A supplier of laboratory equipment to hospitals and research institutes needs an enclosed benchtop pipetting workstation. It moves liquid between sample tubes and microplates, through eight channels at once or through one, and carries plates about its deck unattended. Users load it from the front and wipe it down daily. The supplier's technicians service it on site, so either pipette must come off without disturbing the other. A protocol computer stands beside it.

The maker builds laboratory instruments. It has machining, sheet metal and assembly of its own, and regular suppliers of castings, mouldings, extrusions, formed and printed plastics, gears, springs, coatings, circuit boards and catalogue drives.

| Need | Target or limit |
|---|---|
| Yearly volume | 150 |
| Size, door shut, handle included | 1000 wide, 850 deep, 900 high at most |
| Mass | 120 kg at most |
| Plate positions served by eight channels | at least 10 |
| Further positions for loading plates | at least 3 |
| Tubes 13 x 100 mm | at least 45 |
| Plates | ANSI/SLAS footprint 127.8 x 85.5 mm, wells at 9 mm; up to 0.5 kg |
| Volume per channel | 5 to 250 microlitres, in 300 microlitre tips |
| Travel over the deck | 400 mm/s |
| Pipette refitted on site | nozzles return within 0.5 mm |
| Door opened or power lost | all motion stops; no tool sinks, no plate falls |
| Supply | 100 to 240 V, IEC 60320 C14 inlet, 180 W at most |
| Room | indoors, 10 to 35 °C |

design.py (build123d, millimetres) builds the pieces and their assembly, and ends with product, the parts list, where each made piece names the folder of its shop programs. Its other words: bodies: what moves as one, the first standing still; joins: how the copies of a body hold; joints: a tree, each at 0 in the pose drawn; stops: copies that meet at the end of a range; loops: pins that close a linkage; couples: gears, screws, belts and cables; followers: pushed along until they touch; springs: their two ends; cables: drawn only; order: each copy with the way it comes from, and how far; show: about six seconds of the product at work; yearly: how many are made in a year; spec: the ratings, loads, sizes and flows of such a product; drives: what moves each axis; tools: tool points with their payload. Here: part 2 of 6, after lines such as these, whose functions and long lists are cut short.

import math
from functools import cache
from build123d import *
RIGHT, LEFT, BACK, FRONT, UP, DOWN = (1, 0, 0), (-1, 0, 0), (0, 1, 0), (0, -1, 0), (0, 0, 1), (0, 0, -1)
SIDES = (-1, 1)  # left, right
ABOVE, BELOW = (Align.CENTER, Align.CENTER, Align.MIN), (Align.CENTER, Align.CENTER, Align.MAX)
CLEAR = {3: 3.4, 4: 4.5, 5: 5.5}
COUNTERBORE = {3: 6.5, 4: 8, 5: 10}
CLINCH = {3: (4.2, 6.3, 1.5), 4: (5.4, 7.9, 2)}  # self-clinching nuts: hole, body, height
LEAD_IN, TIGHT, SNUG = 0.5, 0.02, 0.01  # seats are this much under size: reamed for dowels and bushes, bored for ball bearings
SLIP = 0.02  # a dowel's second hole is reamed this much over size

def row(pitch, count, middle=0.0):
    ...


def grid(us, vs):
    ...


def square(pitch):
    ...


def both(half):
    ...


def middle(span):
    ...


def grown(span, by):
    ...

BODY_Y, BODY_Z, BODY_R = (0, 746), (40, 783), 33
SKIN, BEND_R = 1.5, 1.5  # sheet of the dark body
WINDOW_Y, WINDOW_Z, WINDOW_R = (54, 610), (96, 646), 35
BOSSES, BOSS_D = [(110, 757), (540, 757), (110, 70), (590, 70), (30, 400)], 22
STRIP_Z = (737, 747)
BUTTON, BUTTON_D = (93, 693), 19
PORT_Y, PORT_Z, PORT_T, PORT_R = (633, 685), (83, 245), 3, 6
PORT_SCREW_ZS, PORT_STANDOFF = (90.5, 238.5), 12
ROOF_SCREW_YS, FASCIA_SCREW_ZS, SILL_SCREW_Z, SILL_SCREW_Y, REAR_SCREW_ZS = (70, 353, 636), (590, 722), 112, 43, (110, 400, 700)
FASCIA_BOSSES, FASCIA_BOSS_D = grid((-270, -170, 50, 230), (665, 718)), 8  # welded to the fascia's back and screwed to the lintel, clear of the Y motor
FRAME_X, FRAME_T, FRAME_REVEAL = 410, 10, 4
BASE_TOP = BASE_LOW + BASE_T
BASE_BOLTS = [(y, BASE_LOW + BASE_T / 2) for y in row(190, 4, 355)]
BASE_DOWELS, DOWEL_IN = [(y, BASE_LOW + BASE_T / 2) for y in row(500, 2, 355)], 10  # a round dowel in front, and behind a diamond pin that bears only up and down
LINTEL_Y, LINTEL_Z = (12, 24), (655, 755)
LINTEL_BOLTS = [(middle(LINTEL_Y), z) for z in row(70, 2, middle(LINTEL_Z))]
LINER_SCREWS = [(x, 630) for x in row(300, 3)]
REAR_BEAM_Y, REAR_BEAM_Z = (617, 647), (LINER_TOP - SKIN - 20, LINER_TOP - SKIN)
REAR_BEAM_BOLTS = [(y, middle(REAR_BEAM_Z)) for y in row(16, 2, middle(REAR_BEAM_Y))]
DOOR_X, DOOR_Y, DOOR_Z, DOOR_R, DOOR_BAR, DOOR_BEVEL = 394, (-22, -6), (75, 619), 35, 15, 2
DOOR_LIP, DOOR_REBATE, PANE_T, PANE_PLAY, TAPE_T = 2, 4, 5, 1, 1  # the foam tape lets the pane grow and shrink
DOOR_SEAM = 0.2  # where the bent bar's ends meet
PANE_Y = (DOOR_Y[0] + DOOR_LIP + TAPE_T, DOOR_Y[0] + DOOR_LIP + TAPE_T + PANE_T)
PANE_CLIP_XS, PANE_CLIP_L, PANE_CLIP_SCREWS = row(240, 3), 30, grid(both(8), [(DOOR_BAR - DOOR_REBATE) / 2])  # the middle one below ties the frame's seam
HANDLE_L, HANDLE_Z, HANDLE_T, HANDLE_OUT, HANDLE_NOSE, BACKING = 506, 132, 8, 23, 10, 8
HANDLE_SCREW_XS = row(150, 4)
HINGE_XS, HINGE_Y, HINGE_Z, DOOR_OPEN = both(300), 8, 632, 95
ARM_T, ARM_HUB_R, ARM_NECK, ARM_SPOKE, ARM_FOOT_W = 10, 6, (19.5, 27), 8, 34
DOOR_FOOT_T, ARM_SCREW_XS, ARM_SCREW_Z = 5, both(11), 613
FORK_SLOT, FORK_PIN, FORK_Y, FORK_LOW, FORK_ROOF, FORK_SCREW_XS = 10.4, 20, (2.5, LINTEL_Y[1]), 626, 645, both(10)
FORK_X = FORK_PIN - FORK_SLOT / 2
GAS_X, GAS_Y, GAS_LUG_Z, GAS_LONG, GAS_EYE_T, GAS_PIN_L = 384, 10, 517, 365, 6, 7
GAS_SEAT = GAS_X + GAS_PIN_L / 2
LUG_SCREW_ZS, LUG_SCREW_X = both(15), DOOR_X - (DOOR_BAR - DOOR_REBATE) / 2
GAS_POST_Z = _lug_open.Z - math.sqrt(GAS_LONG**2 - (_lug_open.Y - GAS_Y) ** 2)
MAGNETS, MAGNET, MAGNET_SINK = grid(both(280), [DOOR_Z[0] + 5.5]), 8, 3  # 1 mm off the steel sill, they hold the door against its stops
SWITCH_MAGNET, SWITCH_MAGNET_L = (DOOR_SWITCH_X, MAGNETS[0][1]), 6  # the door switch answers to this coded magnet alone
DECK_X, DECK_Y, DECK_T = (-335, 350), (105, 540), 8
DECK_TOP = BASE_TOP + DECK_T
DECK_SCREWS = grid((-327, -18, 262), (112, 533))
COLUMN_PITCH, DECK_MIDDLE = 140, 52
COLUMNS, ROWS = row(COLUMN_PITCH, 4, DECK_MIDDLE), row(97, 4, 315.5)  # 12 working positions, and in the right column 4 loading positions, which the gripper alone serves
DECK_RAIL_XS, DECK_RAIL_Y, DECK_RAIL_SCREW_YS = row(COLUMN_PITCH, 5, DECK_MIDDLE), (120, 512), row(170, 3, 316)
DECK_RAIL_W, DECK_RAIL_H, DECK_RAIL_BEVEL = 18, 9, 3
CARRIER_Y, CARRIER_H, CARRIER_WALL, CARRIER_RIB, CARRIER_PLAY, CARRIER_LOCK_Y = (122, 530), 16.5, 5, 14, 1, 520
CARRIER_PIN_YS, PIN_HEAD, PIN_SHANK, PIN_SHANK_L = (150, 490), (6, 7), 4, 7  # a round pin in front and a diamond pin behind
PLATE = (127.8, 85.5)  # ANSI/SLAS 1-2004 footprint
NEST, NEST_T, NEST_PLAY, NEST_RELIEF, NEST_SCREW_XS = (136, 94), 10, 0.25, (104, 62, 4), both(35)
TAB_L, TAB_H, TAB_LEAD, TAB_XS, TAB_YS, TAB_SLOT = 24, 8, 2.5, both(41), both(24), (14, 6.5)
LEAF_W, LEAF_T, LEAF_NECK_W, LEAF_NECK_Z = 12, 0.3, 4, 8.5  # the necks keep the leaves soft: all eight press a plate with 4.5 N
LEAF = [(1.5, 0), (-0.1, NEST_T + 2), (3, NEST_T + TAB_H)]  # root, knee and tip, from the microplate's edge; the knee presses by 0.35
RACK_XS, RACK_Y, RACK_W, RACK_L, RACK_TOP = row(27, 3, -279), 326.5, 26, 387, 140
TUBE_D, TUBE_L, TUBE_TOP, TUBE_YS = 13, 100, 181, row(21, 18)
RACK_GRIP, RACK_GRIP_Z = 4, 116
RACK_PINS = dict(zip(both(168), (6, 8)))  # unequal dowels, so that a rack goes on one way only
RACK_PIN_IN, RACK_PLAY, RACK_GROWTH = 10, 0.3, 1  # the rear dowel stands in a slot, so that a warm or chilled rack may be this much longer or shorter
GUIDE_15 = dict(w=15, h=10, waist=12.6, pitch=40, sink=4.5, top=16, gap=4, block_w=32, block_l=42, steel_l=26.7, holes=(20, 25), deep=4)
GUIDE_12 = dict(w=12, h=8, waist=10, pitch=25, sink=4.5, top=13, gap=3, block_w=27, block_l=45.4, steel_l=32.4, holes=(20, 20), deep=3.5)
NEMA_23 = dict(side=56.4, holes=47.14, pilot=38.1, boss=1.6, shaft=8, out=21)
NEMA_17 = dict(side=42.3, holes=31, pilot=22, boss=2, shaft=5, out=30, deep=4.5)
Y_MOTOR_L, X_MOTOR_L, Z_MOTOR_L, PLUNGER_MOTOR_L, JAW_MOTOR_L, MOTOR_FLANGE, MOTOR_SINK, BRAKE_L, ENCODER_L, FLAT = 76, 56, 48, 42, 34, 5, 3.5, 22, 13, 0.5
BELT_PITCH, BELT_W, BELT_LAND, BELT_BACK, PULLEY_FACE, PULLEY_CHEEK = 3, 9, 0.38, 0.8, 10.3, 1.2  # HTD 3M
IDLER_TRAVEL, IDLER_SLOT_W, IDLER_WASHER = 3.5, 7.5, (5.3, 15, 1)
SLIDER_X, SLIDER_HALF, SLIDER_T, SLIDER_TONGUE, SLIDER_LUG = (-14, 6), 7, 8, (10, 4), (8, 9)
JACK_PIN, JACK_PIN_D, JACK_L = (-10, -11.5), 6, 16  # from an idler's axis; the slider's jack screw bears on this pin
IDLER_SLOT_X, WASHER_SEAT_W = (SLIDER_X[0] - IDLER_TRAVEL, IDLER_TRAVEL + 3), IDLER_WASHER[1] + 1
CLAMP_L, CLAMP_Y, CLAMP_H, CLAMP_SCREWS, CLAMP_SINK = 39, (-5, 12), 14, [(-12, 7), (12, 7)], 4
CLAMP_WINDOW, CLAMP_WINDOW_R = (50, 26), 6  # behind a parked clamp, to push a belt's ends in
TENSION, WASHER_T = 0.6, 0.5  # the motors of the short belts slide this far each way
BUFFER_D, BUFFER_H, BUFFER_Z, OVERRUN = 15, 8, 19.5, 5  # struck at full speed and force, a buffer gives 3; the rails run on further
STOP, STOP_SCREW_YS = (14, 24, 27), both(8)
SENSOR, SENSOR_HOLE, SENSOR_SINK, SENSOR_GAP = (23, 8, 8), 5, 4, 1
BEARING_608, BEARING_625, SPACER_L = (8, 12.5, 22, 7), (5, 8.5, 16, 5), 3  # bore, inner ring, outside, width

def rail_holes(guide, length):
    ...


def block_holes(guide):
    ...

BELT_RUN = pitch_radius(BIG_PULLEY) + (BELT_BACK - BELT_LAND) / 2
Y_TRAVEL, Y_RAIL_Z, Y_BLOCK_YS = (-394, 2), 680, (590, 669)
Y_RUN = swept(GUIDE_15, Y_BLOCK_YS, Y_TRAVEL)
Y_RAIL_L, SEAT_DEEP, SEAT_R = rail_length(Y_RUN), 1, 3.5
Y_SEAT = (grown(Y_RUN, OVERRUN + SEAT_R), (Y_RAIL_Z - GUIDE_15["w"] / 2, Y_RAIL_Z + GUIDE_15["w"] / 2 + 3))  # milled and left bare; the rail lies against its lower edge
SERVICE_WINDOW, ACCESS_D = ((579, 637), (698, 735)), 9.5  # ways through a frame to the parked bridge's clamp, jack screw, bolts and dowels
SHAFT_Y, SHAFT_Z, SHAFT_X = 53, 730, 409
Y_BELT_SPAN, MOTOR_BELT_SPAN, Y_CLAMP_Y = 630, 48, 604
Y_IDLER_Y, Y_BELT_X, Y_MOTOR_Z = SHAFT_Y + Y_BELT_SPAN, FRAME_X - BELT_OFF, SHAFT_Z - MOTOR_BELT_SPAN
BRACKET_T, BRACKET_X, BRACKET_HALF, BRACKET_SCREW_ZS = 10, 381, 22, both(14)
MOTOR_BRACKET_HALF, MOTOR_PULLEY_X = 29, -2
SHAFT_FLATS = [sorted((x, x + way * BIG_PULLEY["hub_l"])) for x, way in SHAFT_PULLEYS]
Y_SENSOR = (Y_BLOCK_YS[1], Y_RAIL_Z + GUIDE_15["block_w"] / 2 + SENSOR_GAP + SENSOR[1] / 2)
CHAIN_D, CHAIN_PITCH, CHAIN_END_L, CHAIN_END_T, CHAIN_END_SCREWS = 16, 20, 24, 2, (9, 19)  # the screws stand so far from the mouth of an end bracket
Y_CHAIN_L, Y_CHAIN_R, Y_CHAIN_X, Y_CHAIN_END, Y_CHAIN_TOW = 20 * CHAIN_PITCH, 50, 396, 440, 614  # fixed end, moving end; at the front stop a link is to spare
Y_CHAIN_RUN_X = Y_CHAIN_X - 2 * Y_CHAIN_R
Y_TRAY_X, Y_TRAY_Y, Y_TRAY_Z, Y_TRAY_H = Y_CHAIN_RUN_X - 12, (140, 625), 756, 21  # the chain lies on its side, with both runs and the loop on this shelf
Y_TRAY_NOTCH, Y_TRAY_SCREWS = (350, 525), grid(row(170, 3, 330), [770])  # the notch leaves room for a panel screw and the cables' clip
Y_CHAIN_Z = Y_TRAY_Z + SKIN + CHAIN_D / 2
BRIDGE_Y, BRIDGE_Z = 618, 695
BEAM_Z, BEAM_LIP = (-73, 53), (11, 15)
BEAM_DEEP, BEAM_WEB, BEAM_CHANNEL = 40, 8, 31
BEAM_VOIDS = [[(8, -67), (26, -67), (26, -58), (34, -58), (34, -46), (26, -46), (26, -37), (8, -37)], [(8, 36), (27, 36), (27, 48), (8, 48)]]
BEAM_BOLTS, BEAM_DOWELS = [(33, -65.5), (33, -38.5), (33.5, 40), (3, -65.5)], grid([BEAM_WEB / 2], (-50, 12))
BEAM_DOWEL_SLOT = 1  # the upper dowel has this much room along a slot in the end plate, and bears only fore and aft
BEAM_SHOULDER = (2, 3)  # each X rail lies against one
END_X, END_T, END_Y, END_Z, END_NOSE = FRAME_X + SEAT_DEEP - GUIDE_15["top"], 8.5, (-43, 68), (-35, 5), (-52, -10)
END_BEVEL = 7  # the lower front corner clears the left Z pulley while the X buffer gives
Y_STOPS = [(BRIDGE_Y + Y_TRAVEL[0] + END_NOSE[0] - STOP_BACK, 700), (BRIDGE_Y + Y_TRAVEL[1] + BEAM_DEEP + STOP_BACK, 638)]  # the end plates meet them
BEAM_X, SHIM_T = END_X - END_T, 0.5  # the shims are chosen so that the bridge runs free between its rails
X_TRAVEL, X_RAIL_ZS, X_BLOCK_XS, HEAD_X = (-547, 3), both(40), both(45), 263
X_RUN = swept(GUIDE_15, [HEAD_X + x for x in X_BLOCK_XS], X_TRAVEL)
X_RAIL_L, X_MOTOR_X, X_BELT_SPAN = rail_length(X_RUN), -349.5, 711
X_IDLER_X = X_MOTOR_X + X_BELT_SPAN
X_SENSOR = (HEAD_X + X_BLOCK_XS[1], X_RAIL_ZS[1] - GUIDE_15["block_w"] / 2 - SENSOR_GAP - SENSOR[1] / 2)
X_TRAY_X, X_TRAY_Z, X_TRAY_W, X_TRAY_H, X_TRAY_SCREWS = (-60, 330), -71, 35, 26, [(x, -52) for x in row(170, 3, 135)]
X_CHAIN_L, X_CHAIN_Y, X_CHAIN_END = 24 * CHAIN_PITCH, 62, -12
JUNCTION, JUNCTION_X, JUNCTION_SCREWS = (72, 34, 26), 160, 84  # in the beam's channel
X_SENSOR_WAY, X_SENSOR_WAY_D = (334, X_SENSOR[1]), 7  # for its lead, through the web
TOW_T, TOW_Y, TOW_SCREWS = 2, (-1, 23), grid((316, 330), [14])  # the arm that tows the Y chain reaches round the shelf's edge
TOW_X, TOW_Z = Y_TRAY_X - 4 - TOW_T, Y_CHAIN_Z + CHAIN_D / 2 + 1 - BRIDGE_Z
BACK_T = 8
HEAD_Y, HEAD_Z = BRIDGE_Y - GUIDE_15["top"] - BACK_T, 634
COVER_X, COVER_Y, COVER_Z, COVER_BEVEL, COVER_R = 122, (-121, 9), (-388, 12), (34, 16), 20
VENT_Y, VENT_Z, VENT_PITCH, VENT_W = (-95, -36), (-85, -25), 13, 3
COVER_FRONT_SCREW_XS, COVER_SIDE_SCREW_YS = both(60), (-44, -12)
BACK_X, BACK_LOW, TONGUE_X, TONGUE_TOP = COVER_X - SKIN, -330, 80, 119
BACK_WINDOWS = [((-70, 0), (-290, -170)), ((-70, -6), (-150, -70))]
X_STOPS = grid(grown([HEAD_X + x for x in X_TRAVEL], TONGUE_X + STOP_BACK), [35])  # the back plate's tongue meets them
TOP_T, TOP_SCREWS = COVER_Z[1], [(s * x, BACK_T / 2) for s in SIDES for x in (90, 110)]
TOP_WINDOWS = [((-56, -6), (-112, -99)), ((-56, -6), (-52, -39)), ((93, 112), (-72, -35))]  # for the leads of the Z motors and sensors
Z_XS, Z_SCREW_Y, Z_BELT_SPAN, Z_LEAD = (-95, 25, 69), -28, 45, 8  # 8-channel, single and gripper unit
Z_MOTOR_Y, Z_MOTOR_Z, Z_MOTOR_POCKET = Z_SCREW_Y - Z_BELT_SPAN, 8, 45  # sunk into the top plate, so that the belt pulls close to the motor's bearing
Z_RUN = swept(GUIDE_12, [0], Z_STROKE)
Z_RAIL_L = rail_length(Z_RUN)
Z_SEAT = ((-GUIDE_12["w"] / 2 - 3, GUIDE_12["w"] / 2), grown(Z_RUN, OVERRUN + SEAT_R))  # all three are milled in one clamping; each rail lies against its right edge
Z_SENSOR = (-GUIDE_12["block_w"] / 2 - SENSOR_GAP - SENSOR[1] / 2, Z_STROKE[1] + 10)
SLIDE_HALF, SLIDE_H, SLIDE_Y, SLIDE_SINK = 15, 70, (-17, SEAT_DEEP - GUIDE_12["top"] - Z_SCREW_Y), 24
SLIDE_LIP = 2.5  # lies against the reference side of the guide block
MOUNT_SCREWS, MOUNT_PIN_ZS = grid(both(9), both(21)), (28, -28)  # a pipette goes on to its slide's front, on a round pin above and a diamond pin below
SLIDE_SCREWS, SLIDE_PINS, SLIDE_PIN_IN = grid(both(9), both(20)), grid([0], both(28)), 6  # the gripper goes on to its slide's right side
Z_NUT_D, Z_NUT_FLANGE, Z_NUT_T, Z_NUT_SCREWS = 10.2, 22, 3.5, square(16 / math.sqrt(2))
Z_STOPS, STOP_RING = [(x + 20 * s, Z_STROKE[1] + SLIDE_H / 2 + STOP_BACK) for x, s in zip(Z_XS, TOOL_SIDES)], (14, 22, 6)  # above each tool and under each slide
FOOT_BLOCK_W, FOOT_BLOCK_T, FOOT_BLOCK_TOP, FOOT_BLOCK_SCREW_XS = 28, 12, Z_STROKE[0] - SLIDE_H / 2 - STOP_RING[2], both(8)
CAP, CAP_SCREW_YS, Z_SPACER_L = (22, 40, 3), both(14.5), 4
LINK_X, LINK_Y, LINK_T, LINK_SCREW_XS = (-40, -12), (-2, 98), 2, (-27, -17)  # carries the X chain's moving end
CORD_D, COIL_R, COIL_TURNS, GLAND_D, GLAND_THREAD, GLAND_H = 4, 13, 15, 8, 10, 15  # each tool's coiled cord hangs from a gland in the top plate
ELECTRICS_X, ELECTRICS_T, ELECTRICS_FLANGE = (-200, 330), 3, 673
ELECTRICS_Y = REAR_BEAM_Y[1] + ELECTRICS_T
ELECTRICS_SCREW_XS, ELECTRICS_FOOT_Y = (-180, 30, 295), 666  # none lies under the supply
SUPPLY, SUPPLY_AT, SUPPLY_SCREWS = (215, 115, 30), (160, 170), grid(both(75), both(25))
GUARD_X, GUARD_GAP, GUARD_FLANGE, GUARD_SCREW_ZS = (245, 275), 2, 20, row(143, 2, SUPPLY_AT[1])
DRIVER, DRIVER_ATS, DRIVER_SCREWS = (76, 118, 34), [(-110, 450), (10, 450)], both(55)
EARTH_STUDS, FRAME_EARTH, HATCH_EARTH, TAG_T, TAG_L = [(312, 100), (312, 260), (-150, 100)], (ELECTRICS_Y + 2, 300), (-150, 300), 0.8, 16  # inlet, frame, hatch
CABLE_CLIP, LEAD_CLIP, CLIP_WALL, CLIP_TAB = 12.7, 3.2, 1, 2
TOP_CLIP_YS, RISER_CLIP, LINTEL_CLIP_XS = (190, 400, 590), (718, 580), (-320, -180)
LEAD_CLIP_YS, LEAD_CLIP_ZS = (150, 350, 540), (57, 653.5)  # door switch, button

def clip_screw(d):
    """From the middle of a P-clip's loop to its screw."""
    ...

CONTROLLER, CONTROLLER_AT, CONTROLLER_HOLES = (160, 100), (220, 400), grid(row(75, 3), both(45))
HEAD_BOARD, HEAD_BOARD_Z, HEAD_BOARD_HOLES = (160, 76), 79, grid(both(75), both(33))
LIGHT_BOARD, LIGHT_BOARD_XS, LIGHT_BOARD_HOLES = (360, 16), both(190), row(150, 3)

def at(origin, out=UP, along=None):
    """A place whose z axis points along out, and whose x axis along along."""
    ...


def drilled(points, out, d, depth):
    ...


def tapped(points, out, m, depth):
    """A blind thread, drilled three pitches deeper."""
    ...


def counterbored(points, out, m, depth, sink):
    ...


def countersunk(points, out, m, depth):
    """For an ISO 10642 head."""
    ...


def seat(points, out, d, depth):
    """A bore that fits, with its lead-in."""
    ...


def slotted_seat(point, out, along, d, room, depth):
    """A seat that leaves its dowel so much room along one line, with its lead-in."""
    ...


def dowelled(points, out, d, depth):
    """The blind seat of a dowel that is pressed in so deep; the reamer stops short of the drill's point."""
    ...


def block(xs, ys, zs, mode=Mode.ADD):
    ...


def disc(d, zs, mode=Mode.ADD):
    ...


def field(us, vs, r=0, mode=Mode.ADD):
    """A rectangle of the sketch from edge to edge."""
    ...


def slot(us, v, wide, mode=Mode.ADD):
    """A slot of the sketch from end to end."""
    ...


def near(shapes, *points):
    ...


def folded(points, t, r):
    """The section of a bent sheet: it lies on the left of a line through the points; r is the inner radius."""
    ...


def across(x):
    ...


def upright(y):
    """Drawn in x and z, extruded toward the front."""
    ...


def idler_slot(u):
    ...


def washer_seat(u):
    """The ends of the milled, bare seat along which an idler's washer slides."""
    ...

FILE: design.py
def side_frame(right):
    """Posts, top beam and rail seat in one plate."""
    def through(points, d):
        drilled([(FRAME_T, y, z) for y, z in points], RIGHT, d, FRAME_T)

    (front, rear), (low, top), edge = grown(BODY_Y, -SKIN), grown(BODY_Z, -SKIN), FRAME_T / 2
    s, inner = (1, 0) if right else (-1, FRAME_T)
    with BuildPart() as frame:
        with BuildSketch(Plane.YZ):
            field((front, rear), (low, top), BODY_R - SKIN)
            field(grown(WINDOW_Y, FRAME_REVEAL), grown(WINDOW_Z, FRAME_REVEAL), WINDOW_R + FRAME_REVEAL, Mode.SUBTRACT)
            if right:
                field(grown(PORT_Y, -9), grown(PORT_SCREW_ZS, -6.5), 6, Mode.SUBTRACT)
                with Locations(BUTTON):
                    Circle(15, mode=Mode.SUBTRACT)
            slot(idler_slot(Y_IDLER_Y), SHAFT_Z, IDLER_SLOT_W, Mode.SUBTRACT)
            field(*SERVICE_WINDOW, CLAMP_WINDOW_R, Mode.SUBTRACT)
        extrude(amount=FRAME_T)
        with BuildSketch(across(inner)):
            field(*Y_SEAT, SEAT_R)
            slot(washer_seat(Y_IDLER_Y), SHAFT_Z, WASHER_SEAT_W)
        extrude(amount=s * SEAT_DEEP, mode=Mode.SUBTRACT)
        seat([(inner, y, z) for y, z in BASE_DOWELS], (-s, 0, 0), 6 + SLIP, FRAME_T)
        seat([(FRAME_T - inner, Y_IDLER_Y + JACK_PIN[0], SHAFT_Z + s * JACK_PIN[1])], (s, 0, 0), JACK_PIN_D - TIGHT, FRAME_T)
        through([(BRIDGE_Y + y, BRIDGE_Z + z) for y, z in BEAM_BOLTS + BEAM_DOWELS[:1]], ACCESS_D)
        through(BASE_BOLTS + LINTEL_BOLTS + REAR_BEAM_BOLTS + [(GAS_Y, GAS_POST_Z)], CLEAR[5])
        through(BOSSES, CLEAR[4])
        through([(middle(Y_RUN) + y, Y_RAIL_Z) for y in rail_holes(GUIDE_15, Y_RAIL_L)], 3)
        through([(y, z + dz) for y, z in Y_STOPS for dz in STOP_SCREW_YS], 4)
        through(grid(TOP_CLIP_YS[-1:] if right else TOP_CLIP_YS, [Y_CHAIN_Z - clip_screw(CABLE_CLIP)]) + [(RISER_CLIP[0] - clip_screw(CABLE_CLIP), RISER_CLIP[1])], 3)
        if right:
            through(Y_TRAY_SCREWS + [(Y_SENSOR[0] + SENSOR_HOLE, Y_SENSOR[1])] + grid([middle(PORT_Y)], PORT_SCREW_ZS), 3)
            through(grid(LEAD_CLIP_YS, [z + clip_screw(LEAD_CLIP) for z in LEAD_CLIP_ZS]), 3)
            through([FRAME_EARTH], 4)
        tapped([(edge, y, top) for y in ROOF_SCREW_YS], UP, 3, 8)
        tapped([(edge, SILL_SCREW_Y, low)], DOWN, 3, 8)
        tapped([(edge, front, z) for z in (*FASCIA_SCREW_ZS, SILL_SCREW_Z)], FRONT, 3, 8)
        tapped([(edge, rear, z) for z in REAR_SCREW_ZS], BACK, 3, 8)
    return frame.part


def make_left_frame():
    return side_frame(False)


def make_right_frame():
    return side_frame(True)


BRACKET_BOLTS = grid(row(BRACKET_X, 3), [SHAFT_Z + z for z in BRACKET_SCREW_ZS])
LIGHT_SCREWS = [(x + dx, middle(STRIP_Z)) for x in LIGHT_BOARD_XS for dx in LIGHT_BOARD_HOLES]


def make_lintel():
    with BuildPart() as lintel:
        block(both(FRAME_X), LINTEL_Y, LINTEL_Z)
        drilled([(x, LINTEL_Y[0], z) for x, z in BRACKET_BOLTS], FRONT, CLEAR[5], LINTEL_Y[1] - LINTEL_Y[0])
        drilled([(x, LINTEL_Y[0], z) for x, z in FASCIA_BOSSES], FRONT, CLEAR[4] + 0.3, LINTEL_Y[1] - LINTEL_Y[0])
        tapped([(x, LINTEL_Y[0], z) for x, z in LIGHT_SCREWS], FRONT, 3, 6)
        tapped([(x, middle(LINTEL_Y), LINTEL_Z[1]) for x in LINTEL_CLIP_XS], UP, 3, 6)
        tapped([(x + dx, middle(LINTEL_Y), LINTEL_Z[0]) for x in HINGE_XS for dx in FORK_SCREW_XS], DOWN, 4, 8)
        for s in SIDES:
            tapped([(s * FRAME_X, y, z) for y, z in LINTEL_BOLTS], (s, 0, 0), 5, 12)
    return lintel.part


def make_rear_beam():
    with BuildPart() as beam:
        block(both(FRAME_X), REAR_BEAM_Y, REAR_BEAM_Z)
        tapped([(x, y, REAR_BEAM_Z[1]) for x, y in LINER_SCREWS], UP, 4, 8)
        tapped([(x, REAR_BEAM_Y[1], middle(REAR_BEAM_Z)) for x in ELECTRICS_SCREW_XS], BACK, 4, 8)
        for s in SIDES:
            tapped([(s * FRAME_X, y, z) for y, z in REAR_BEAM_BOLTS], (s, 0, 0), 5, 12)
    return beam.part


def make_electrics_plate():
    def through(centre, points, d):
        drilled([(centre[0] + x, ELECTRICS_Y, centre[1] + z) for x, z in points], BACK, d, ELECTRICS_T)

    with BuildPart() as plate:
        section = folded([(REAR_BEAM_Y[1], REAR_BEAM_Z[1] - 1), (REAR_BEAM_Y[1], BASE_TOP), (ELECTRICS_FLANGE, BASE_TOP)], ELECTRICS_T, ELECTRICS_T + 1)
        extrude(across(ELECTRICS_X[0]) * section, ELECTRICS_X[1] - ELECTRICS_X[0], dir=RIGHT)
        through((0, middle(REAR_BEAM_Z)), grid(ELECTRICS_SCREW_XS, [0]), CLEAR[4])
        through(SUPPLY_AT, SUPPLY_SCREWS, CLEAR[4])
        through(CONTROLLER_AT, CONTROLLER_HOLES, 3)
        through((0, 0), EARTH_STUDS, 4)
        through((middle(GUARD_X), 0), grid([0], GUARD_SCREW_ZS), CLINCH[4][0])
        for centre in DRIVER_ATS:
            through(centre, grid([0], DRIVER_SCREWS), CLINCH[4][0])
        drilled([(x, ELECTRICS_FOOT_Y, BASE_TOP) for x in ELECTRICS_SCREW_XS], DOWN, CLEAR[4], ELECTRICS_T)
    return plate.part


def make_terminal_guard():
    """Covers the supply's terminal strip."""
    (low, top), face = row(SUPPLY[1] + 2 * GUARD_GAP, 2, SUPPLY_AT[1]), ELECTRICS_Y + SUPPLY[2] + GUARD_GAP
    with BuildPart() as guard:
        section = folded([(ELECTRICS_Y, top + GUARD_FLANGE), (ELECTRICS_Y, top), (face, top), (face, low), (ELECTRICS_Y, low), (ELECTRICS_Y, low - GUARD_FLANGE)], SKIN, BEND_R)
        extrude(across(GUARD_X[0]) * section, GUARD_X[1] - GUARD_X[0], dir=RIGHT)
        drilled([(middle(GUARD_X), ELECTRICS_Y, z) for z in GUARD_SCREW_ZS], FRONT, CLEAR[4], SKIN)
    return guard.part


# ================================================================ door
def door_outline(inset, mode=Mode.ADD):
    field(both(DOOR_X - inset), grown(DOOR_Z, -inset), DOOR_R - inset, mode)


ARM_SCREWS = [(x + dx, ARM_SCREW_Z) for x in HINGE_XS for dx in ARM_SCREW_XS]
LUG_SCREWS = grid(both(LUG_SCREW_X), [GAS_LUG_Z + z for z in LUG_SCREW_ZS])
PANE_CLIPS = ([at((x, DOOR_Y[1], z), BACK, (s, 0, 0)) for z, s in zip(DOOR_Z, SIDES) for x in PANE_CLIP_XS]
              + [at((s * DOOR_X, DOOR_Y[1], middle(DOOR_Z)), BACK, (0, 0, -s)) for s in SIDES])


def make_door_frame():
    with BuildPart() as frame:
        with BuildSketch(upright(DOOR_Y[1])):
            door_outline(0)
            door_outline(DOOR_BAR, Mode.SUBTRACT)
        extrude(amount=DOOR_Y[1] - DOOR_Y[0])
        chamfer(frame.faces().sort_by(Axis.Y)[0].outer_wire().edges(), DOOR_BEVEL)
        block(both(DOOR_SEAM / 2), DOOR_Y, (DOOR_Z[0], DOOR_Z[0] + DOOR_R), Mode.SUBTRACT)
        with BuildSketch(upright(DOOR_Y[1])):
            door_outline(DOOR_BAR - DOOR_REBATE)
        extrude(amount=DOOR_Y[1] - DOOR_Y[0] - DOOR_LIP, mode=Mode.SUBTRACT)
        tapped([(clip * Pos(x, y)).position for clip in PANE_CLIPS for x, y in PANE_CLIP_SCREWS], BACK, 3, 8)
        tapped([(x, DOOR_Y[1], z) for x, z in ARM_SCREWS + LUG_SCREWS], BACK, 4, 9)
        drilled([(x, DOOR_Y[1], z) for x, z in MAGNETS + [SWITCH_MAGNET]], BACK, MAGNET + 0.1, MAGNET_SINK)
    return frame.part


def make_door_pane():
    with BuildPart() as pane:
        with BuildSketch(upright(PANE_Y[1])):
            door_outline(DOOR_BAR - DOOR_REBATE + PANE_PLAY)
        extrude(amount=PANE_T)
        drilled([(x, PANE_Y[1], HANDLE_Z) for x in HANDLE_SCREW_XS], BACK, CLEAR[5], PANE_T)
    return pane.part


@cache
def make_pane_clip():
    """Lies on the frame's back, from its outer edge along y; the leg keeps the pane against the lip."""
    with BuildPart() as clip:
        section = folded([(DOOR_BAR - 1, PANE_Y[1] - DOOR_Y[1]), (DOOR_BAR - 1, SKIN), (1, SKIN)], SKIN, BEND_R)
        extrude(Plane.YZ * section, PANE_CLIP_L / 2, both=True)
        drilled([(x, y, SKIN) for x, y in PANE_CLIP_SCREWS], UP, CLEAR[3], SKIN)
    return clip.part


def make_handle():
    """Its root lies on y = 0; the round nose hangs under the tongue as a finger grip."""
    with BuildPart() as handle:
        with BuildSketch(Plane.YZ):
            field((-HANDLE_OUT, 0), both(HANDLE_T / 2))
            with Locations((-HANDLE_OUT, (HANDLE_T - HANDLE_NOSE) / 2)):
                Circle(HANDLE_NOSE / 2)
        extrude(amount=HANDLE_L / 2, both=True)
        tapped([(x, 0, 0) for x in HANDLE_SCREW_XS], BACK, 4, 9)
    return handle.part


def make_backing_bar():
    with BuildPart() as bar:
        block(both(HANDLE_L / 2), (0, BACKING), both(BACKING / 2))
        drilled([(x, BACKING, 0) for x in HANDLE_SCREW_XS], BACK, CLEAR[4], BACKING)
    return bar.part


@cache
def make_hinge_arm():
    """A gooseneck about the hinge's axis that passes under the fascia."""
    inner, outer = ARM_NECK
    foot_y = (DOOR_Y[1] - HINGE_Y, DOOR_Y[1] + DOOR_FOOT_T - HINGE_Y)
    foot_z = (-math.sqrt(outer**2 - foot_y[1] ** 2), DOOR_Z[1] - HINGE_Z)
    with BuildPart() as arm:
        with BuildSketch(Plane.YZ) as side:
            Circle(outer)
            Circle(inner, mode=Mode.SUBTRACT)
            field((foot_y[1], outer), (-outer, ARM_SPOKE / 2), mode=Mode.INTERSECT)
            field((0, inner + 1), both(ARM_SPOKE / 2))
            Circle(ARM_HUB_R)
            field(foot_y, foot_z)
            fillet(near(side.vertices(), (inner, -ARM_SPOKE / 2), (foot_y[1], -math.sqrt(inner**2 - foot_y[1] ** 2))), 3.2)
            fillet(near(side.vertices(), *[(ARM_HUB_R, v) for v in both(ARM_SPOKE / 2)]), 3.2)
        extrude(amount=ARM_T / 2, both=True)
        block(both(ARM_FOOT_W / 2), foot_y, foot_z)
        seat([(ARM_T / 2, 0, 0)], RIGHT, 8 - TIGHT, ARM_T)
        countersunk([(x, foot_y[1], ARM_SCREW_Z - HINGE_Z) for x in ARM_SCREW_XS], BACK, 4, DOOR_FOOT_T)
    return arm.part


@cache
def make_hinge_fork():
    ys, zs = (FORK_Y[0] - HINGE_Y, FORK_Y[1] - HINGE_Y), (FORK_LOW - HINGE_Z, LINTEL_Z[0] - HINGE_Z)
    with BuildPart() as fork:
        block(both(FORK_X), ys, zs)
        block(both(FORK_SLOT / 2), ys, (zs[0], FORK_ROOF - HINGE_Z), Mode.SUBTRACT)
        seat([(-FORK_X, 0, 0)], LEFT, 6, FORK_X)
        drilled([(FORK_X, 0, 0)], RIGHT, 5, FORK_X)
        drilled([(x, middle(LINTEL_Y) - HINGE_Y, zs[0]) for x in FORK_SCREW_XS], DOWN, CLEAR[4], zs[1] - zs[0])
    return fork.part


@cache
def make_spring_lug():
    """About the gas spring's pin, for the right side; turned over it serves the left."""
    foot_y = (DOOR_Y[1] - GAS_Y, DOOR_Y[1] + DOOR_FOOT_T - GAS_Y)
    out, ear_r = DOOR_X - GAS_SEAT, 7
    with BuildPart() as lug:
        block((out - DOOR_BAR + DOOR_REBATE, out), foot_y, grown(LUG_SCREW_ZS, 6))
        with BuildSketch(Plane.YZ) as side:
            Circle(ear_r)
            field((foot_y[1], 0), both(ear_r))
            field(foot_y, grown(LUG_SCREW_ZS, 6))
            fillet(near(side.vertices(), *[(foot_y[1], v) for v in both(ear_r)]), 3.2)
        extrude(amount=out)
        drilled([(0, 0, 0)], LEFT, 5, out)
        countersunk([(LUG_SCREW_X - GAS_SEAT, foot_y[1], z) for z in LUG_SCREW_ZS], BACK, 4, DOOR_FOOT_T)
    return lug.part


POST_D, POST_L = 12, FRAME_X - GAS_SEAT


@cache
def make_spring_post():
    with BuildPart() as post:
        disc(POST_D, (0, POST_L))
        drilled([(0, 0, POST_L)], UP, 5, POST_L)
    return post.part


# ================================================================ deck
def make_deck_plate():
    with BuildPart() as deck:
        with BuildSketch(Plane.XY.offset(BASE_TOP)):
            field(DECK_X, DECK_Y, 6)
        extrude(amount=DECK_T)
        countersunk([(x, y, DECK_TOP) for x, y in DECK_SCREWS], UP, 4, DECK_T)
        drilled([(x, y, DECK_TOP) for x, y in grid(DECK_RAIL_XS, DECK_RAIL_SCREW_YS) + grid(COLUMNS, [CARRIER_LOCK_Y])], UP, 4, DECK_T)
        seat([(x, y, DECK_TOP) for x, y in grid(COLUMNS, CARRIER_PIN_YS)], UP, PIN_SHANK - TIGHT, DECK_T)
        for y, d in RACK_PINS.items():
            seat([(x, RACK_Y + y, DECK_TOP) for x in RACK_XS], UP, d - TIGHT, DECK_T)
    return deck.part


@cache
def make_deck_rail():
    with BuildPart() as rail:
        with BuildSketch(upright(DECK_RAIL_Y[1])) as section:
            field(both(DECK_RAIL_W / 2), (0, DECK_RAIL_H))
            chamfer(section.vertices().group_by(Axis.Y)[-1], DECK_RAIL_BEVEL)
        extrude(amount=DECK_RAIL_Y[1] - DECK_RAIL_Y[0])
        countersunk([(0, y, DECK_RAIL_H) for y in DECK_RAIL_SCREW_YS], UP, 4, DECK_RAIL_H)
    return rail.part


@cache
def make_carrier():
    """Is lowered between two deck rails, which lead it on to its two pins, and lifts out over the sill."""
    side = (COLUMN_PITCH - DECK_RAIL_W) / 2 - CARRIER_PLAY
    with BuildPart() as carrier:
        with BuildSketch(upright(CARRIER_Y[1])):
            field(both(side), (0, CARRIER_H))
            field(both(side - CARRIER_WALL), (0, CARRIER_H - CARRIER_WALL), mode=Mode.SUBTRACT)
            field(both(CARRIER_RIB / 2), (0, CARRIER_H))
        extrude(amount=CARRIER_Y[1] - CARRIER_Y[0])
        drilled([(x, y, CARRIER_H) for x, y in grid(NEST_SCREW_XS, ROWS)], UP, 4, CARRIER_WALL)
        drilled([(0, CARRIER_LOCK_Y, CARRIER_H)], UP, CLEAR[4], CARRIER_H)
        seat([(0, y, 0) for y in CARRIER_PIN_YS], DOWN, PIN_HEAD[0] + SLIP, CARRIER_H)
    return carrier.part


@cache
def make_nest():
    """Eight tabs with lead-ins take one ANSI/SLAS microplate; each is slotted for a leaf of the nest spring."""
    with BuildPart() as nest:
        Box(*NEST, NEST_T, align=ABOVE)
        for turn, k, places in ((0, 0, TAB_YS), (90, 1, TAB_XS), (180, 0, TAB_YS), (270, 1, TAB_XS)):
            inner, outer, top = PLATE[k] / 2 + NEST_PLAY, NEST[k] / 2, NEST_T + TAB_H
            for place in places:
                with BuildSketch(Plane(Rot(Z=turn) * upright(place).location)):
                    Polygon((inner, NEST_T - 1), (outer, NEST_T - 1), (outer, top), (inner + TAB_LEAD, top), (inner, top - TAB_LEAD), align=None)
                extrude(amount=TAB_L / 2, both=True)
                with BuildSketch(Plane(Rot(Z=turn))):
                    field((inner - TAB_SLOT[1], outer + TAB_SLOT[1]), row(TAB_SLOT[0], 2, place), 5.5)
                extrude(amount=top, mode=Mode.SUBTRACT)
        with BuildSketch(Plane.XY.offset(NEST_T)):
            RectangleRounded(*NEST_RELIEF[:2], 10)
        extrude(amount=-NEST_RELIEF[2], mode=Mode.SUBTRACT)
        countersunk([(x, 0, NEST_T - NEST_RELIEF[2]) for x in NEST_SCREW_XS], UP, 4, NEST_T)
    return nest.part


@cache
def make_nest_spring():
    """Clamped under a nest; its eight leaves centre the microplate."""
    leaves = []
    for size, planes in zip(PLATE, ([upright(y) for y in TAB_YS], [across(x) for x in TAB_XS])):
        leaf = [(size / 2 + out, z) for out, z in LEAF]
        leaves += [plane * folded([(-u, z) for u, z in leaf[::-1]] + leaf, LEAF_T, 4 * LEAF_T) for plane in planes]
    with BuildPart() as spring:
        for section in leaves:
            extrude(section, LEAF_W / 2, both=True)
        block(both(NEST[0]), both(NEST[1]), (0, LEAF_NECK_Z), Mode.SUBTRACT)
        block(grown(TAB_XS, LEAF_W / 2), grown(TAB_YS, LEAF_W / 2), (0, LEAF_T))
        for section in leaves:
            extrude(section, LEAF_NECK_W / 2, both=True)
        drilled([(x, 0, LEAF_T) for x in NEST_SCREW_XS], UP, 4.1, LEAF_T)
    return spring.part


@cache
def make_tube_rack():
    high = RACK_TOP - DECK_TOP
    with BuildPart() as rack:
        with BuildSketch():
            RectangleRounded(RACK_W, RACK_L, 3)
        extrude(amount=high)
        seat([(0, y, high) for y in TUBE_YS], UP, TUBE_D + 0.5, RACK_TOP - TUBE_TOP + TUBE_L)
        block(both(RACK_W / 2), (-RACK_L / 2, RACK_GRIP - RACK_L / 2), (0, RACK_GRIP_Z - DECK_TOP), Mode.SUBTRACT)
        (front, front_d), (rear, rear_d) = RACK_PINS.items()
        seat([(0, front, 0)], DOWN, front_d + RACK_PLAY, RACK_PIN_IN)
        slotted_seat((0, rear, 0), DOWN, BACK, rear_d + RACK_PLAY, 2 * RACK_GROWTH, RACK_PIN_IN)
    return rack.part


# ================================================================ Y drive and bridge
def make_cross_shaft():
    with BuildPart() as shaft:
        disc(BEARING_608[0], both(SHAFT_X))
        for zs in SHAFT_FLATS:
            block((BEARING_608[0] / 2 - FLAT, BEARING_608[0]), both(BEARING_608[0]), zs, Mode.SUBTRACT)
    return shaft.part


def shaft_seat():
    """A 608 bearing's seat about the origin, open to +x, and the threads of the bolts from the lintel."""
    seat([(BRACKET_T / 2, 0, 0)], RIGHT, BEARING_608[2] - SNUG, BEARING_608[3])
    drilled([(BRACKET_T / 2, 0, 0)], RIGHT, BEARING_608[2] - 4, BRACKET_T)
    tapped([(0, LINTEL_Y[1] - SHAFT_Y, z) for z in BRACKET_SCREW_ZS], FRONT, 5, 10)


@cache
def make_shaft_bracket():
    with BuildPart() as bracket:
        with BuildSketch(Plane.YZ) as side:
            field((LINTEL_Y[1] - SHAFT_Y, 18), both(BRACKET_HALF))
            fillet(side.vertices().group_by(Axis.X)[-1], 16)
        extrude(amount=BRACKET_T / 2, both=True)
        shaft_seat()
    return bracket.part


def make_motor_bracket():
    with BuildPart() as bracket:
        with BuildSketch(Plane.YZ) as side:
            field((LINTEL_Y[1] - SHAFT_Y, MOTOR_BRACKET_HALF), (-MOTOR_BELT_SPAN - MOTOR_BRACKET_HALF, BRACKET_HALF))
            fillet(near(side.vertices(), (MOTOR_BRACKET_HALF, BRACKET_HALF)), 20)
        extrude(amount=BRACKET_T / 2, both=True)
        shaft_seat()
        seat([(-BRACKET_T / 2, 0, -MOTOR_BELT_SPAN)], LEFT, NEMA_23["pilot"] + 2 * TENSION, BRACKET_T)
        drilled([(BRACKET_T / 2, y, z - MOTOR_BELT_SPAN) for y, z in square(NEMA_23["holes"])], RIGHT, 4, BRACKET_T)
    return bracket.part


@cache
def make_belt_clamp():
    """Both ends of a belt are pushed sideways into a slot with HTD 3M teeth."""
    half = (BELT_BACK + BELT_LAND) / 2
    with BuildPart() as clamp:
        with BuildSketch():
            field(both(CLAMP_L / 2), CLAMP_Y, 2)
        extrude(amount=CLAMP_H)
        with BuildSketch(Plane.XY.offset(CLAMP_H)):
            field(both(CLAMP_L / 2), both(half))
            with Locations(*[(x, half + 0.2) for x in row(BELT_PITCH, 11)]):
                Circle(1)
        extrude(amount=-BELT_W - 2.5, mode=Mode.SUBTRACT)
        counterbored([(x, y, CLAMP_H) for x, y in CLAMP_SCREWS], UP, 3, CLAMP_H, CLAMP_SINK)
    return clamp.part


@cache
def make_idler_slider():
    """An idler's nut. Its tongue runs in the idler's slot, and the jack screw in its lug draws the belt tight."""
    (near_end, far_end), (lug_l, lug_w), (tongue_l, tongue_h) = SLIDER_X, SLIDER_LUG, SLIDER_TONGUE
    with BuildPart() as slider:
        with BuildSketch() as plan:
            field(SLIDER_X, both(SLIDER_HALF))
            field((far_end - lug_l, far_end), (-SLIDER_HALF - lug_w, 0))
            fillet(near(plan.vertices(), (far_end - lug_l, -SLIDER_HALF)), 2.2)
        extrude(amount=SLIDER_T)
        with BuildSketch():
            slot((near_end, near_end + tongue_l), 0, IDLER_SLOT_W - 0.5)
        extrude(amount=-tongue_h)
        drilled([(0, 0, SLIDER_T)], UP, 5, SLIDER_T)
        drilled([(far_end, JACK_PIN[1], SLIDER_T / 2)], RIGHT, 4, lug_l)
    return slider.part

@cache
def make_stop_block():
    """Holds a buffer in line with the travel."""
    with BuildPart() as stop:
        Box(*STOP, align=ABOVE)
        drilled([(0, y, STOP[2]) for y in STOP_SCREW_YS], UP, CLEAR[4], STOP[2])
        drilled([(STOP[0] / 2, 0, BUFFER_Z)], RIGHT, 4, STOP[0])
    return stop.part


BEAM_WINDOW = (HEAD_X, middle(CLAMP_Y) - BELT_RUN)
JUNCTION_HOLES = grid(row(JUNCTION_SCREWS, 2, JUNCTION_X), [0])


def beam_section(voids=BEAM_VOIDS):
    """Two closed chambers and a web, with a channel behind it for the X motor."""
    with BuildSketch(Plane.YZ) as section:
        field((0, BEAM_DEEP), BEAM_Z)
        field((-BEAM_LIP[0], 0), (BEAM_Z[0], BEAM_Z[0] + BEAM_LIP[1]))
        for z in grown(X_RAIL_ZS, (GUIDE_15["w"] + BEAM_SHOULDER[1]) / 2):
            field((-BEAM_SHOULDER[0], 0), row(BEAM_SHOULDER[1], 2, z))
        field((BEAM_WEB, BEAM_DEEP), both(BEAM_CHANNEL), mode=Mode.SUBTRACT)
        for void in voids:
            Polygon(*void, align=None, mode=Mode.SUBTRACT)
    return section.sketch


def make_bridge_beam():
    def web(points, d):
        drilled([(x, 0, z) for x, z in points], FRONT, d, BEAM_WEB)

    with BuildPart() as beam:
        extrude(beam_section(), BEAM_X - SHIM_T, both=True)
        web(grid([middle(X_RUN) + x for x in rail_holes(GUIDE_15, X_RAIL_L)], X_RAIL_ZS) + [(X_SENSOR[0] + SENSOR_HOLE, X_SENSOR[1])] + JUNCTION_HOLES, 3)
        web([X_SENSOR_WAY], X_SENSOR_WAY_D)
        web([(x, z + dz) for x, z in X_STOPS for dz in STOP_SCREW_YS], 4)
        web([(X_MOTOR_X + x, z) for x, z in square(NEMA_23["holes"])], 5)
        web([(X_MOTOR_X, 0)], NEMA_23["pilot"] + 0.2)
        seat([(X_IDLER_X + JACK_PIN[0], BEAM_WEB, -JACK_PIN[1])], BACK, JACK_PIN_D - TIGHT, BEAM_WEB)
        with BuildSketch(upright(SEAT_DEEP)):
            slot(washer_seat(X_IDLER_X), 0, WASHER_SEAT_W)
        extrude(amount=SEAT_DEEP, mode=Mode.SUBTRACT)
        with BuildSketch(upright(BEAM_WEB)):
            slot(idler_slot(X_IDLER_X), 0, IDLER_SLOT_W)
            with Locations(BEAM_WINDOW):
                RectangleRounded(*CLAMP_WINDOW, CLAMP_WINDOW_R)
        extrude(amount=BEAM_WEB, mode=Mode.SUBTRACT)
        drilled([(x, BEAM_DEEP, z) for x, z in X_TRAY_SCREWS], BACK, 3, 6)
        drilled([(x, y, BEAM_Z[1]) for x, y in TOW_SCREWS], UP, 3, 5)
        for s in SIDES:
            tapped([(s * (BEAM_X - SHIM_T), y, z) for y, z in BEAM_BOLTS], (s, 0, 0), 5, 13)
            dowelled([(s * (BEAM_X - SHIM_T), y, z) for y, z in BEAM_DOWELS], (s, 0, 0), 4, DOWEL_IN)
    return beam.part


@cache
def make_beam_shim():
    with BuildPart() as shim:
        extrude(beam_section(voids=[]), SHIM_T, dir=RIGHT)
        drilled([(SHIM_T, y, z) for y, z in BEAM_BOLTS], RIGHT, CLEAR[5], SHIM_T)
        drilled([(SHIM_T, y, z) for y, z in BEAM_DOWELS], RIGHT, CLEAR[4], SHIM_T)
    return shim.part


Y_BLOCK_HOLES = [(y + dy - BRIDGE_Y, Y_RAIL_Z + dz - BRIDGE_Z) for y in Y_BLOCK_YS for dy, dz in block_holes(GUIDE_15)]
Y_CLAMP_AT = (Y_CLAMP_Y - BRIDGE_Y, SHAFT_Z - BELT_RUN - BRIDGE_Z)


@cache
def make_end_plate():
    with BuildPart() as plate:
        with BuildSketch(Plane.YZ) as side:
            field(END_Y, END_Z, 3)
            field((END_NOSE[0], BEAM_DEEP), (END_NOSE[1], BEAM_Z[1]), 3)
            field((-BEAM_LIP[0], BEAM_DEEP), (BEAM_Z[0], 0))
            fillet(near(side.vertices(), (-BEAM_LIP[0], END_Z[0]), *grid([BEAM_DEEP], END_Z), (END_Y[0], END_NOSE[1])), 5.5)
            with Locations((END_Y[0], END_Z[0])):
                RegularPolygon(END_BEVEL, 4, mode=Mode.SUBTRACT)
        extrude(amount=END_T)
        drilled([(END_T, y, z) for y, z in BEAM_BOLTS], RIGHT, CLEAR[5], END_T)
        drilled([(END_T, BEAM_WEB + SLIDER_T / 2, -JACK_PIN[1])], RIGHT, CLEAR[5], END_T)  # for the key of the X belt's jack screw
        seat([(END_T, *BEAM_DOWELS[0])], RIGHT, 4 + SLIP, END_T)
        slotted_seat((END_T, *BEAM_DOWELS[1]), RIGHT, UP, 4 + SLIP, BEAM_DOWEL_SLOT, END_T)
        drilled([(END_T, y, z) for y, z in Y_BLOCK_HOLES], RIGHT, CLEAR[3], END_T)
        drilled([(END_T, Y_CLAMP_AT[0] + y, Y_CLAMP_AT[1] + z) for y, z in CLAMP_SCREWS], RIGHT, 3, END_T)
    return plate.part


def make_y_tray():
    with BuildPart() as tray:
        section = folded([(Y_TRAY_X, Y_TRAY_Z), (FRAME_X, Y_TRAY_Z), (FRAME_X, Y_TRAY_Z + Y_TRAY_H)], SKIN, BEND_R)
        extrude(upright(Y_TRAY_Y[1]) * section, Y_TRAY_Y[1] - Y_TRAY_Y[0], dir=FRONT)
        block((Y_TRAY_NOTCH[0], FRAME_X), (Y_TRAY_NOTCH[1], Y_TRAY_Y[1]), (Y_TRAY_Z, Y_TRAY_Z + Y_TRAY_H), Mode.SUBTRACT)
        drilled([(FRAME_X, y, z) for y, z in Y_TRAY_SCREWS], RIGHT, CLEAR[3], SKIN)
        drilled([(Y_CHAIN_X, Y_CHAIN_END + y, Y_TRAY_Z) for y in CHAIN_END_SCREWS], DOWN, CLINCH[3][0], SKIN)
    return tray.part


def make_chain_arm():
    """Stands on the bridge, and holds the Y chain's moving end just above the shelf."""
    low, top, bracket = BEAM_Z[1], TOW_Z + TOW_T, [(Y_CHAIN_RUN_X, Y_CHAIN_TOW - BRIDGE_Y + y) for y in CHAIN_END_SCREWS]
    with BuildPart() as arm:
        section = folded([(Y_CHAIN_RUN_X + 11, top), (TOW_X, top), (TOW_X, low), (TOW_SCREWS[-1][0] + 6, low)], TOW_T, TOW_T)
        extrude(upright(TOW_Y[1]) * section, TOW_Y[1] - TOW_Y[0], dir=FRONT)
        drilled([(x, y, low) for x, y in TOW_SCREWS], DOWN, CLEAR[3], TOW_T)
        drilled([(x, y, top) for x, y in bracket], UP, CLINCH[3][0], TOW_T)
        drilled([(x, y, low) for x, y in bracket], DOWN, COUNTERBORE[3], TOW_T)  # the bracket's screws and their driver pass here
    return arm.part


def make_x_tray():
    with BuildPart() as tray:
        section = folded([(BEAM_DEEP, X_TRAY_Z + X_TRAY_H), (BEAM_DEEP, X_TRAY_Z), (BEAM_DEEP + X_TRAY_W, X_TRAY_Z)], SKIN, BEND_R)
        extrude(across(X_TRAY_X[0]) * section, X_TRAY_X[1] - X_TRAY_X[0], dir=RIGHT)
        drilled([(x, BEAM_DEEP, z) for x, z in X_TRAY_SCREWS], FRONT, CLEAR[3], SKIN)
        drilled([(X_CHAIN_END - x, X_CHAIN_Y, X_TRAY_Z) for x in CHAIN_END_SCREWS], DOWN, CLINCH[3][0], SKIN)
    return tray.part


# ================================================================ head
X_BLOCK_HOLES = [(x + dx, BRIDGE_Z + z + dz - HEAD_Z) for x, z in grid(X_BLOCK_XS, X_RAIL_ZS) for dx, dz in block_holes(GUIDE_15)]
X_CLAMP_Z, X_BLOCK_SINK = BRIDGE_Z - BELT_RUN - HEAD_Z, 3.5
FOOT_BLOCK_SCREWS = [(x + dx, FOOT_BLOCK_TOP - FOOT_BLOCK_T / 2) for x in Z_XS for dx in FOOT_BLOCK_SCREW_XS]
LINK_CHAIN_Y = BRIDGE_Y + X_CHAIN_Y - HEAD_Y


def make_back_plate():
    def through(points, d):
        drilled([(x, 0, z) for x, z in points], FRONT, d, BACK_T)

    with BuildPart() as plate:
        with BuildSketch(upright(BACK_T)) as face:
            field(both(BACK_X), (BACK_LOW, 0))
            field(both(TONGUE_X), (0, TONGUE_TOP))
            fillet(near(face.vertices(), *grid(both(TONGUE_X), [0])), 3.5)
            for xs, zs in BACK_WINDOWS:
                field(xs, zs, 10, Mode.SUBTRACT)
        extrude(amount=BACK_T)
        with BuildSketch(upright(SEAT_DEEP)):
            with Locations(*grid(Z_XS, [0])):
                field(*Z_SEAT, SEAT_R)
        extrude(amount=SEAT_DEEP, mode=Mode.SUBTRACT)
        counterbored([(x, 0, z) for x, z in X_BLOCK_HOLES], FRONT, 3, BACK_T, X_BLOCK_SINK)
        through(grid(Z_XS, [middle(Z_RUN) + z for z in rail_holes(GUIDE_12, Z_RAIL_L)]), 3)
        through([(x + Z_SENSOR[0], Z_SENSOR[1] + SENSOR_HOLE) for x in Z_XS], 3)
        through([(x, X_CLAMP_Z + z) for x, z in CLAMP_SCREWS] + [(x, HEAD_BOARD_Z + z) for x, z in HEAD_BOARD_HOLES], 3)
        through([(x + dx, z) for x, z in Z_STOPS for dx in STOP_SCREW_YS], 4)
        countersunk([(x, BACK_T, z) for x, z in FOOT_BLOCK_SCREWS], BACK, 4, BACK_T)
        tapped([(x, y, 0) for x, y in TOP_SCREWS], UP, 4, 10)
        tapped([(x, BACK_T / 2, TONGUE_TOP) for x in LINK_SCREW_XS], UP, 3, 8)
    return plate.part


COVER_PLAN = [(-COVER_X, COVER_Y[1]), (-COVER_X, COVER_Y[0] + COVER_BEVEL[1]), (COVER_BEVEL[0] - COVER_X, COVER_Y[0]),
              (COVER_X - COVER_BEVEL[0], COVER_Y[0]), (COVER_X, COVER_Y[0] + COVER_BEVEL[1]), (COVER_X, COVER_Y[1])]
COVER_SCREWS = [([(x, COVER_Y[0], TOP_T / 2) for x in COVER_FRONT_SCREW_XS], FRONT)] + [([(s * COVER_X, y, TOP_T / 2) for y in COVER_SIDE_SCREW_YS], (s, 0, 0)) for s in SIDES]


def make_top_plate():
    with BuildPart() as plate:
        with BuildSketch() as plan:
            field(both(BACK_X), (COVER_Y[0] + SKIN, COVER_Y[1]))
            corners = plan.vertices().group_by(Axis.Y)[0]
            with Locations(*[(v.X, v.Y) for v in corners]):
                Polygon((-COVER_BEVEL[0] - 2, 0), (0, -COVER_BEVEL[1] - 1), (COVER_BEVEL[0] + 2, 0), (0, COVER_BEVEL[1] + 1), align=None, mode=Mode.SUBTRACT)
            field(both(TONGUE_X + 4), (-0.5, COVER_Y[1] + 10), 3.5, Mode.SUBTRACT)
            for xs, ys in TOP_WINDOWS:
                field(xs, ys, 6, Mode.SUBTRACT)
        extrude(amount=TOP_T)
        with BuildSketch():
            for xs in (Z_XS[:1] * 2, Z_XS[1:]):
                field(grown(xs, Z_MOTOR_POCKET / 2), row(Z_MOTOR_POCKET, 2, Z_MOTOR_Y), 6)
        extrude(amount=Z_MOTOR_Z, mode=Mode.SUBTRACT)
        seat([(x, Z_SCREW_Y, TOP_T) for x in Z_XS], UP, BEARING_625[2] - SNUG, 2 * BEARING_625[3])
        drilled([(x, Z_SCREW_Y, TOP_T) for x in Z_XS], UP, BEARING_625[2] - 3, TOP_T)
        tapped([(x, Z_SCREW_Y + y, TOP_T) for x, y in grid(Z_XS, CAP_SCREW_YS)], UP, 3, 7.5)
        seat([(x, Z_MOTOR_Y, Z_MOTOR_Z) for x in Z_XS], DOWN, NEMA_17["pilot"] + 2 * TENSION, TOP_T)
        drilled([(x + dx, Z_MOTOR_Y + dy, TOP_T) for x in Z_XS for dx, dy in square(NEMA_17["holes"])], UP, 3 + 2 * TENSION, TOP_T)
        drilled([(x, y, TOP_T) for x, y in TOP_SCREWS], UP, CLEAR[4], TOP_T)
        drilled([(x, y, TOP_T) for x, y in GLANDS], UP, GLAND_D, TOP_T)
        for points, out in COVER_SCREWS:
            tapped([Vector(p) - Vector(out) * SKIN for p in points], out, 3, 6)
    return plate.part


def vent_slots():
    """The middle and the length of each slot that slants at 45 degrees across the vent field."""
    wide, high = VENT_Y[1] - VENT_Y[0], VENT_Z[1] - VENT_Z[0]
    for shift in row(VENT_PITCH, 9):
        low, top = max(-wide / 2, -high / 2 + shift), min(wide / 2, high / 2 + shift)
        yield (middle(VENT_Y) + (low + top) / 2, middle(VENT_Z) + (low + top) / 2 - shift), (top - low) * math.sqrt(2)


def make_head_cover():
    with BuildPart() as cover:
        extrude(Plane.XY.offset(COVER_Z[0]) * folded(COVER_PLAN, SKIN, BEND_R), COVER_Z[1] - COVER_Z[0], dir=UP)
        fillet([e for e in cover.edges().filter_by(Axis.X) if abs(e.center().Y - COVER_Y[1]) < 0.01], COVER_R)
        with BuildSketch(Plane.YZ):
            for centre, length in vent_slots():
                with Locations(centre):
                    SlotOverall(length, VENT_W, rotation=45)
        extrude(amount=COVER_X, both=True, mode=Mode.SUBTRACT)
        for points, out in COVER_SCREWS:
            drilled(points, out, CLEAR[3], SKIN)
    return cover.part


def make_chain_link():
    with BuildPart() as link:
        with BuildSketch():
            field(LINK_X, LINK_Y, 3)
        extrude(amount=LINK_T)
        drilled([(x, BACK_T / 2, LINK_T) for x in LINK_SCREW_XS], UP, CLEAR[3], LINK_T)
        drilled([(LINK_X[1] - x, LINK_CHAIN_Y, LINK_T) for x in CHAIN_END_SCREWS], UP, CLINCH[3][0], LINK_T)
    return link.part


def slide_body():
    """About the lead screw, with the seats of its nut and its guide block."""
    block(both(SLIDE_HALF), SLIDE_Y, both(SLIDE_H / 2))
    block((GUIDE_12["block_w"] / 2, SLIDE_HALF), (SLIDE_Y[1], SLIDE_Y[1] + SLIDE_LIP), both(SLIDE_H / 2))
    seat([(0, 0, SLIDE_H / 2)], UP, Z_NUT_D + 0.2, SLIDE_H)
    tapped([(x, y, SLIDE_H / 2) for x, y in Z_NUT_SCREWS], UP, 3, 6)
    counterbored([(x, SLIDE_Y[0], z) for z, x in block_holes(GUIDE_12)], FRONT, 3, SLIDE_Y[1] - SLIDE_Y[0], SLIDE_SINK)


@cache
def make_z_slide():
    """With four screws out, its pipette draws off forward."""
    with BuildPart() as slide:
        slide_body()
        tapped([(x, SLIDE_Y[0], z) for x, z in MOUNT_SCREWS], FRONT, 4, 9.5)
        dowelled([(0, SLIDE_Y[0], z) for z in MOUNT_PIN_ZS], FRONT, PIN_SHANK, PIN_SHANK_L)
    return slide.part


def make_gripper_slide():
    with BuildPart() as slide:
        slide_body()
        tapped([(SLIDE_HALF, y, z) for y, z in SLIDE_SCREWS], RIGHT, 4, 8)
        dowelled([(SLIDE_HALF, y, z) for y, z in SLIDE_PINS], RIGHT, 3, SLIDE_PIN_IN)
    return slide.part
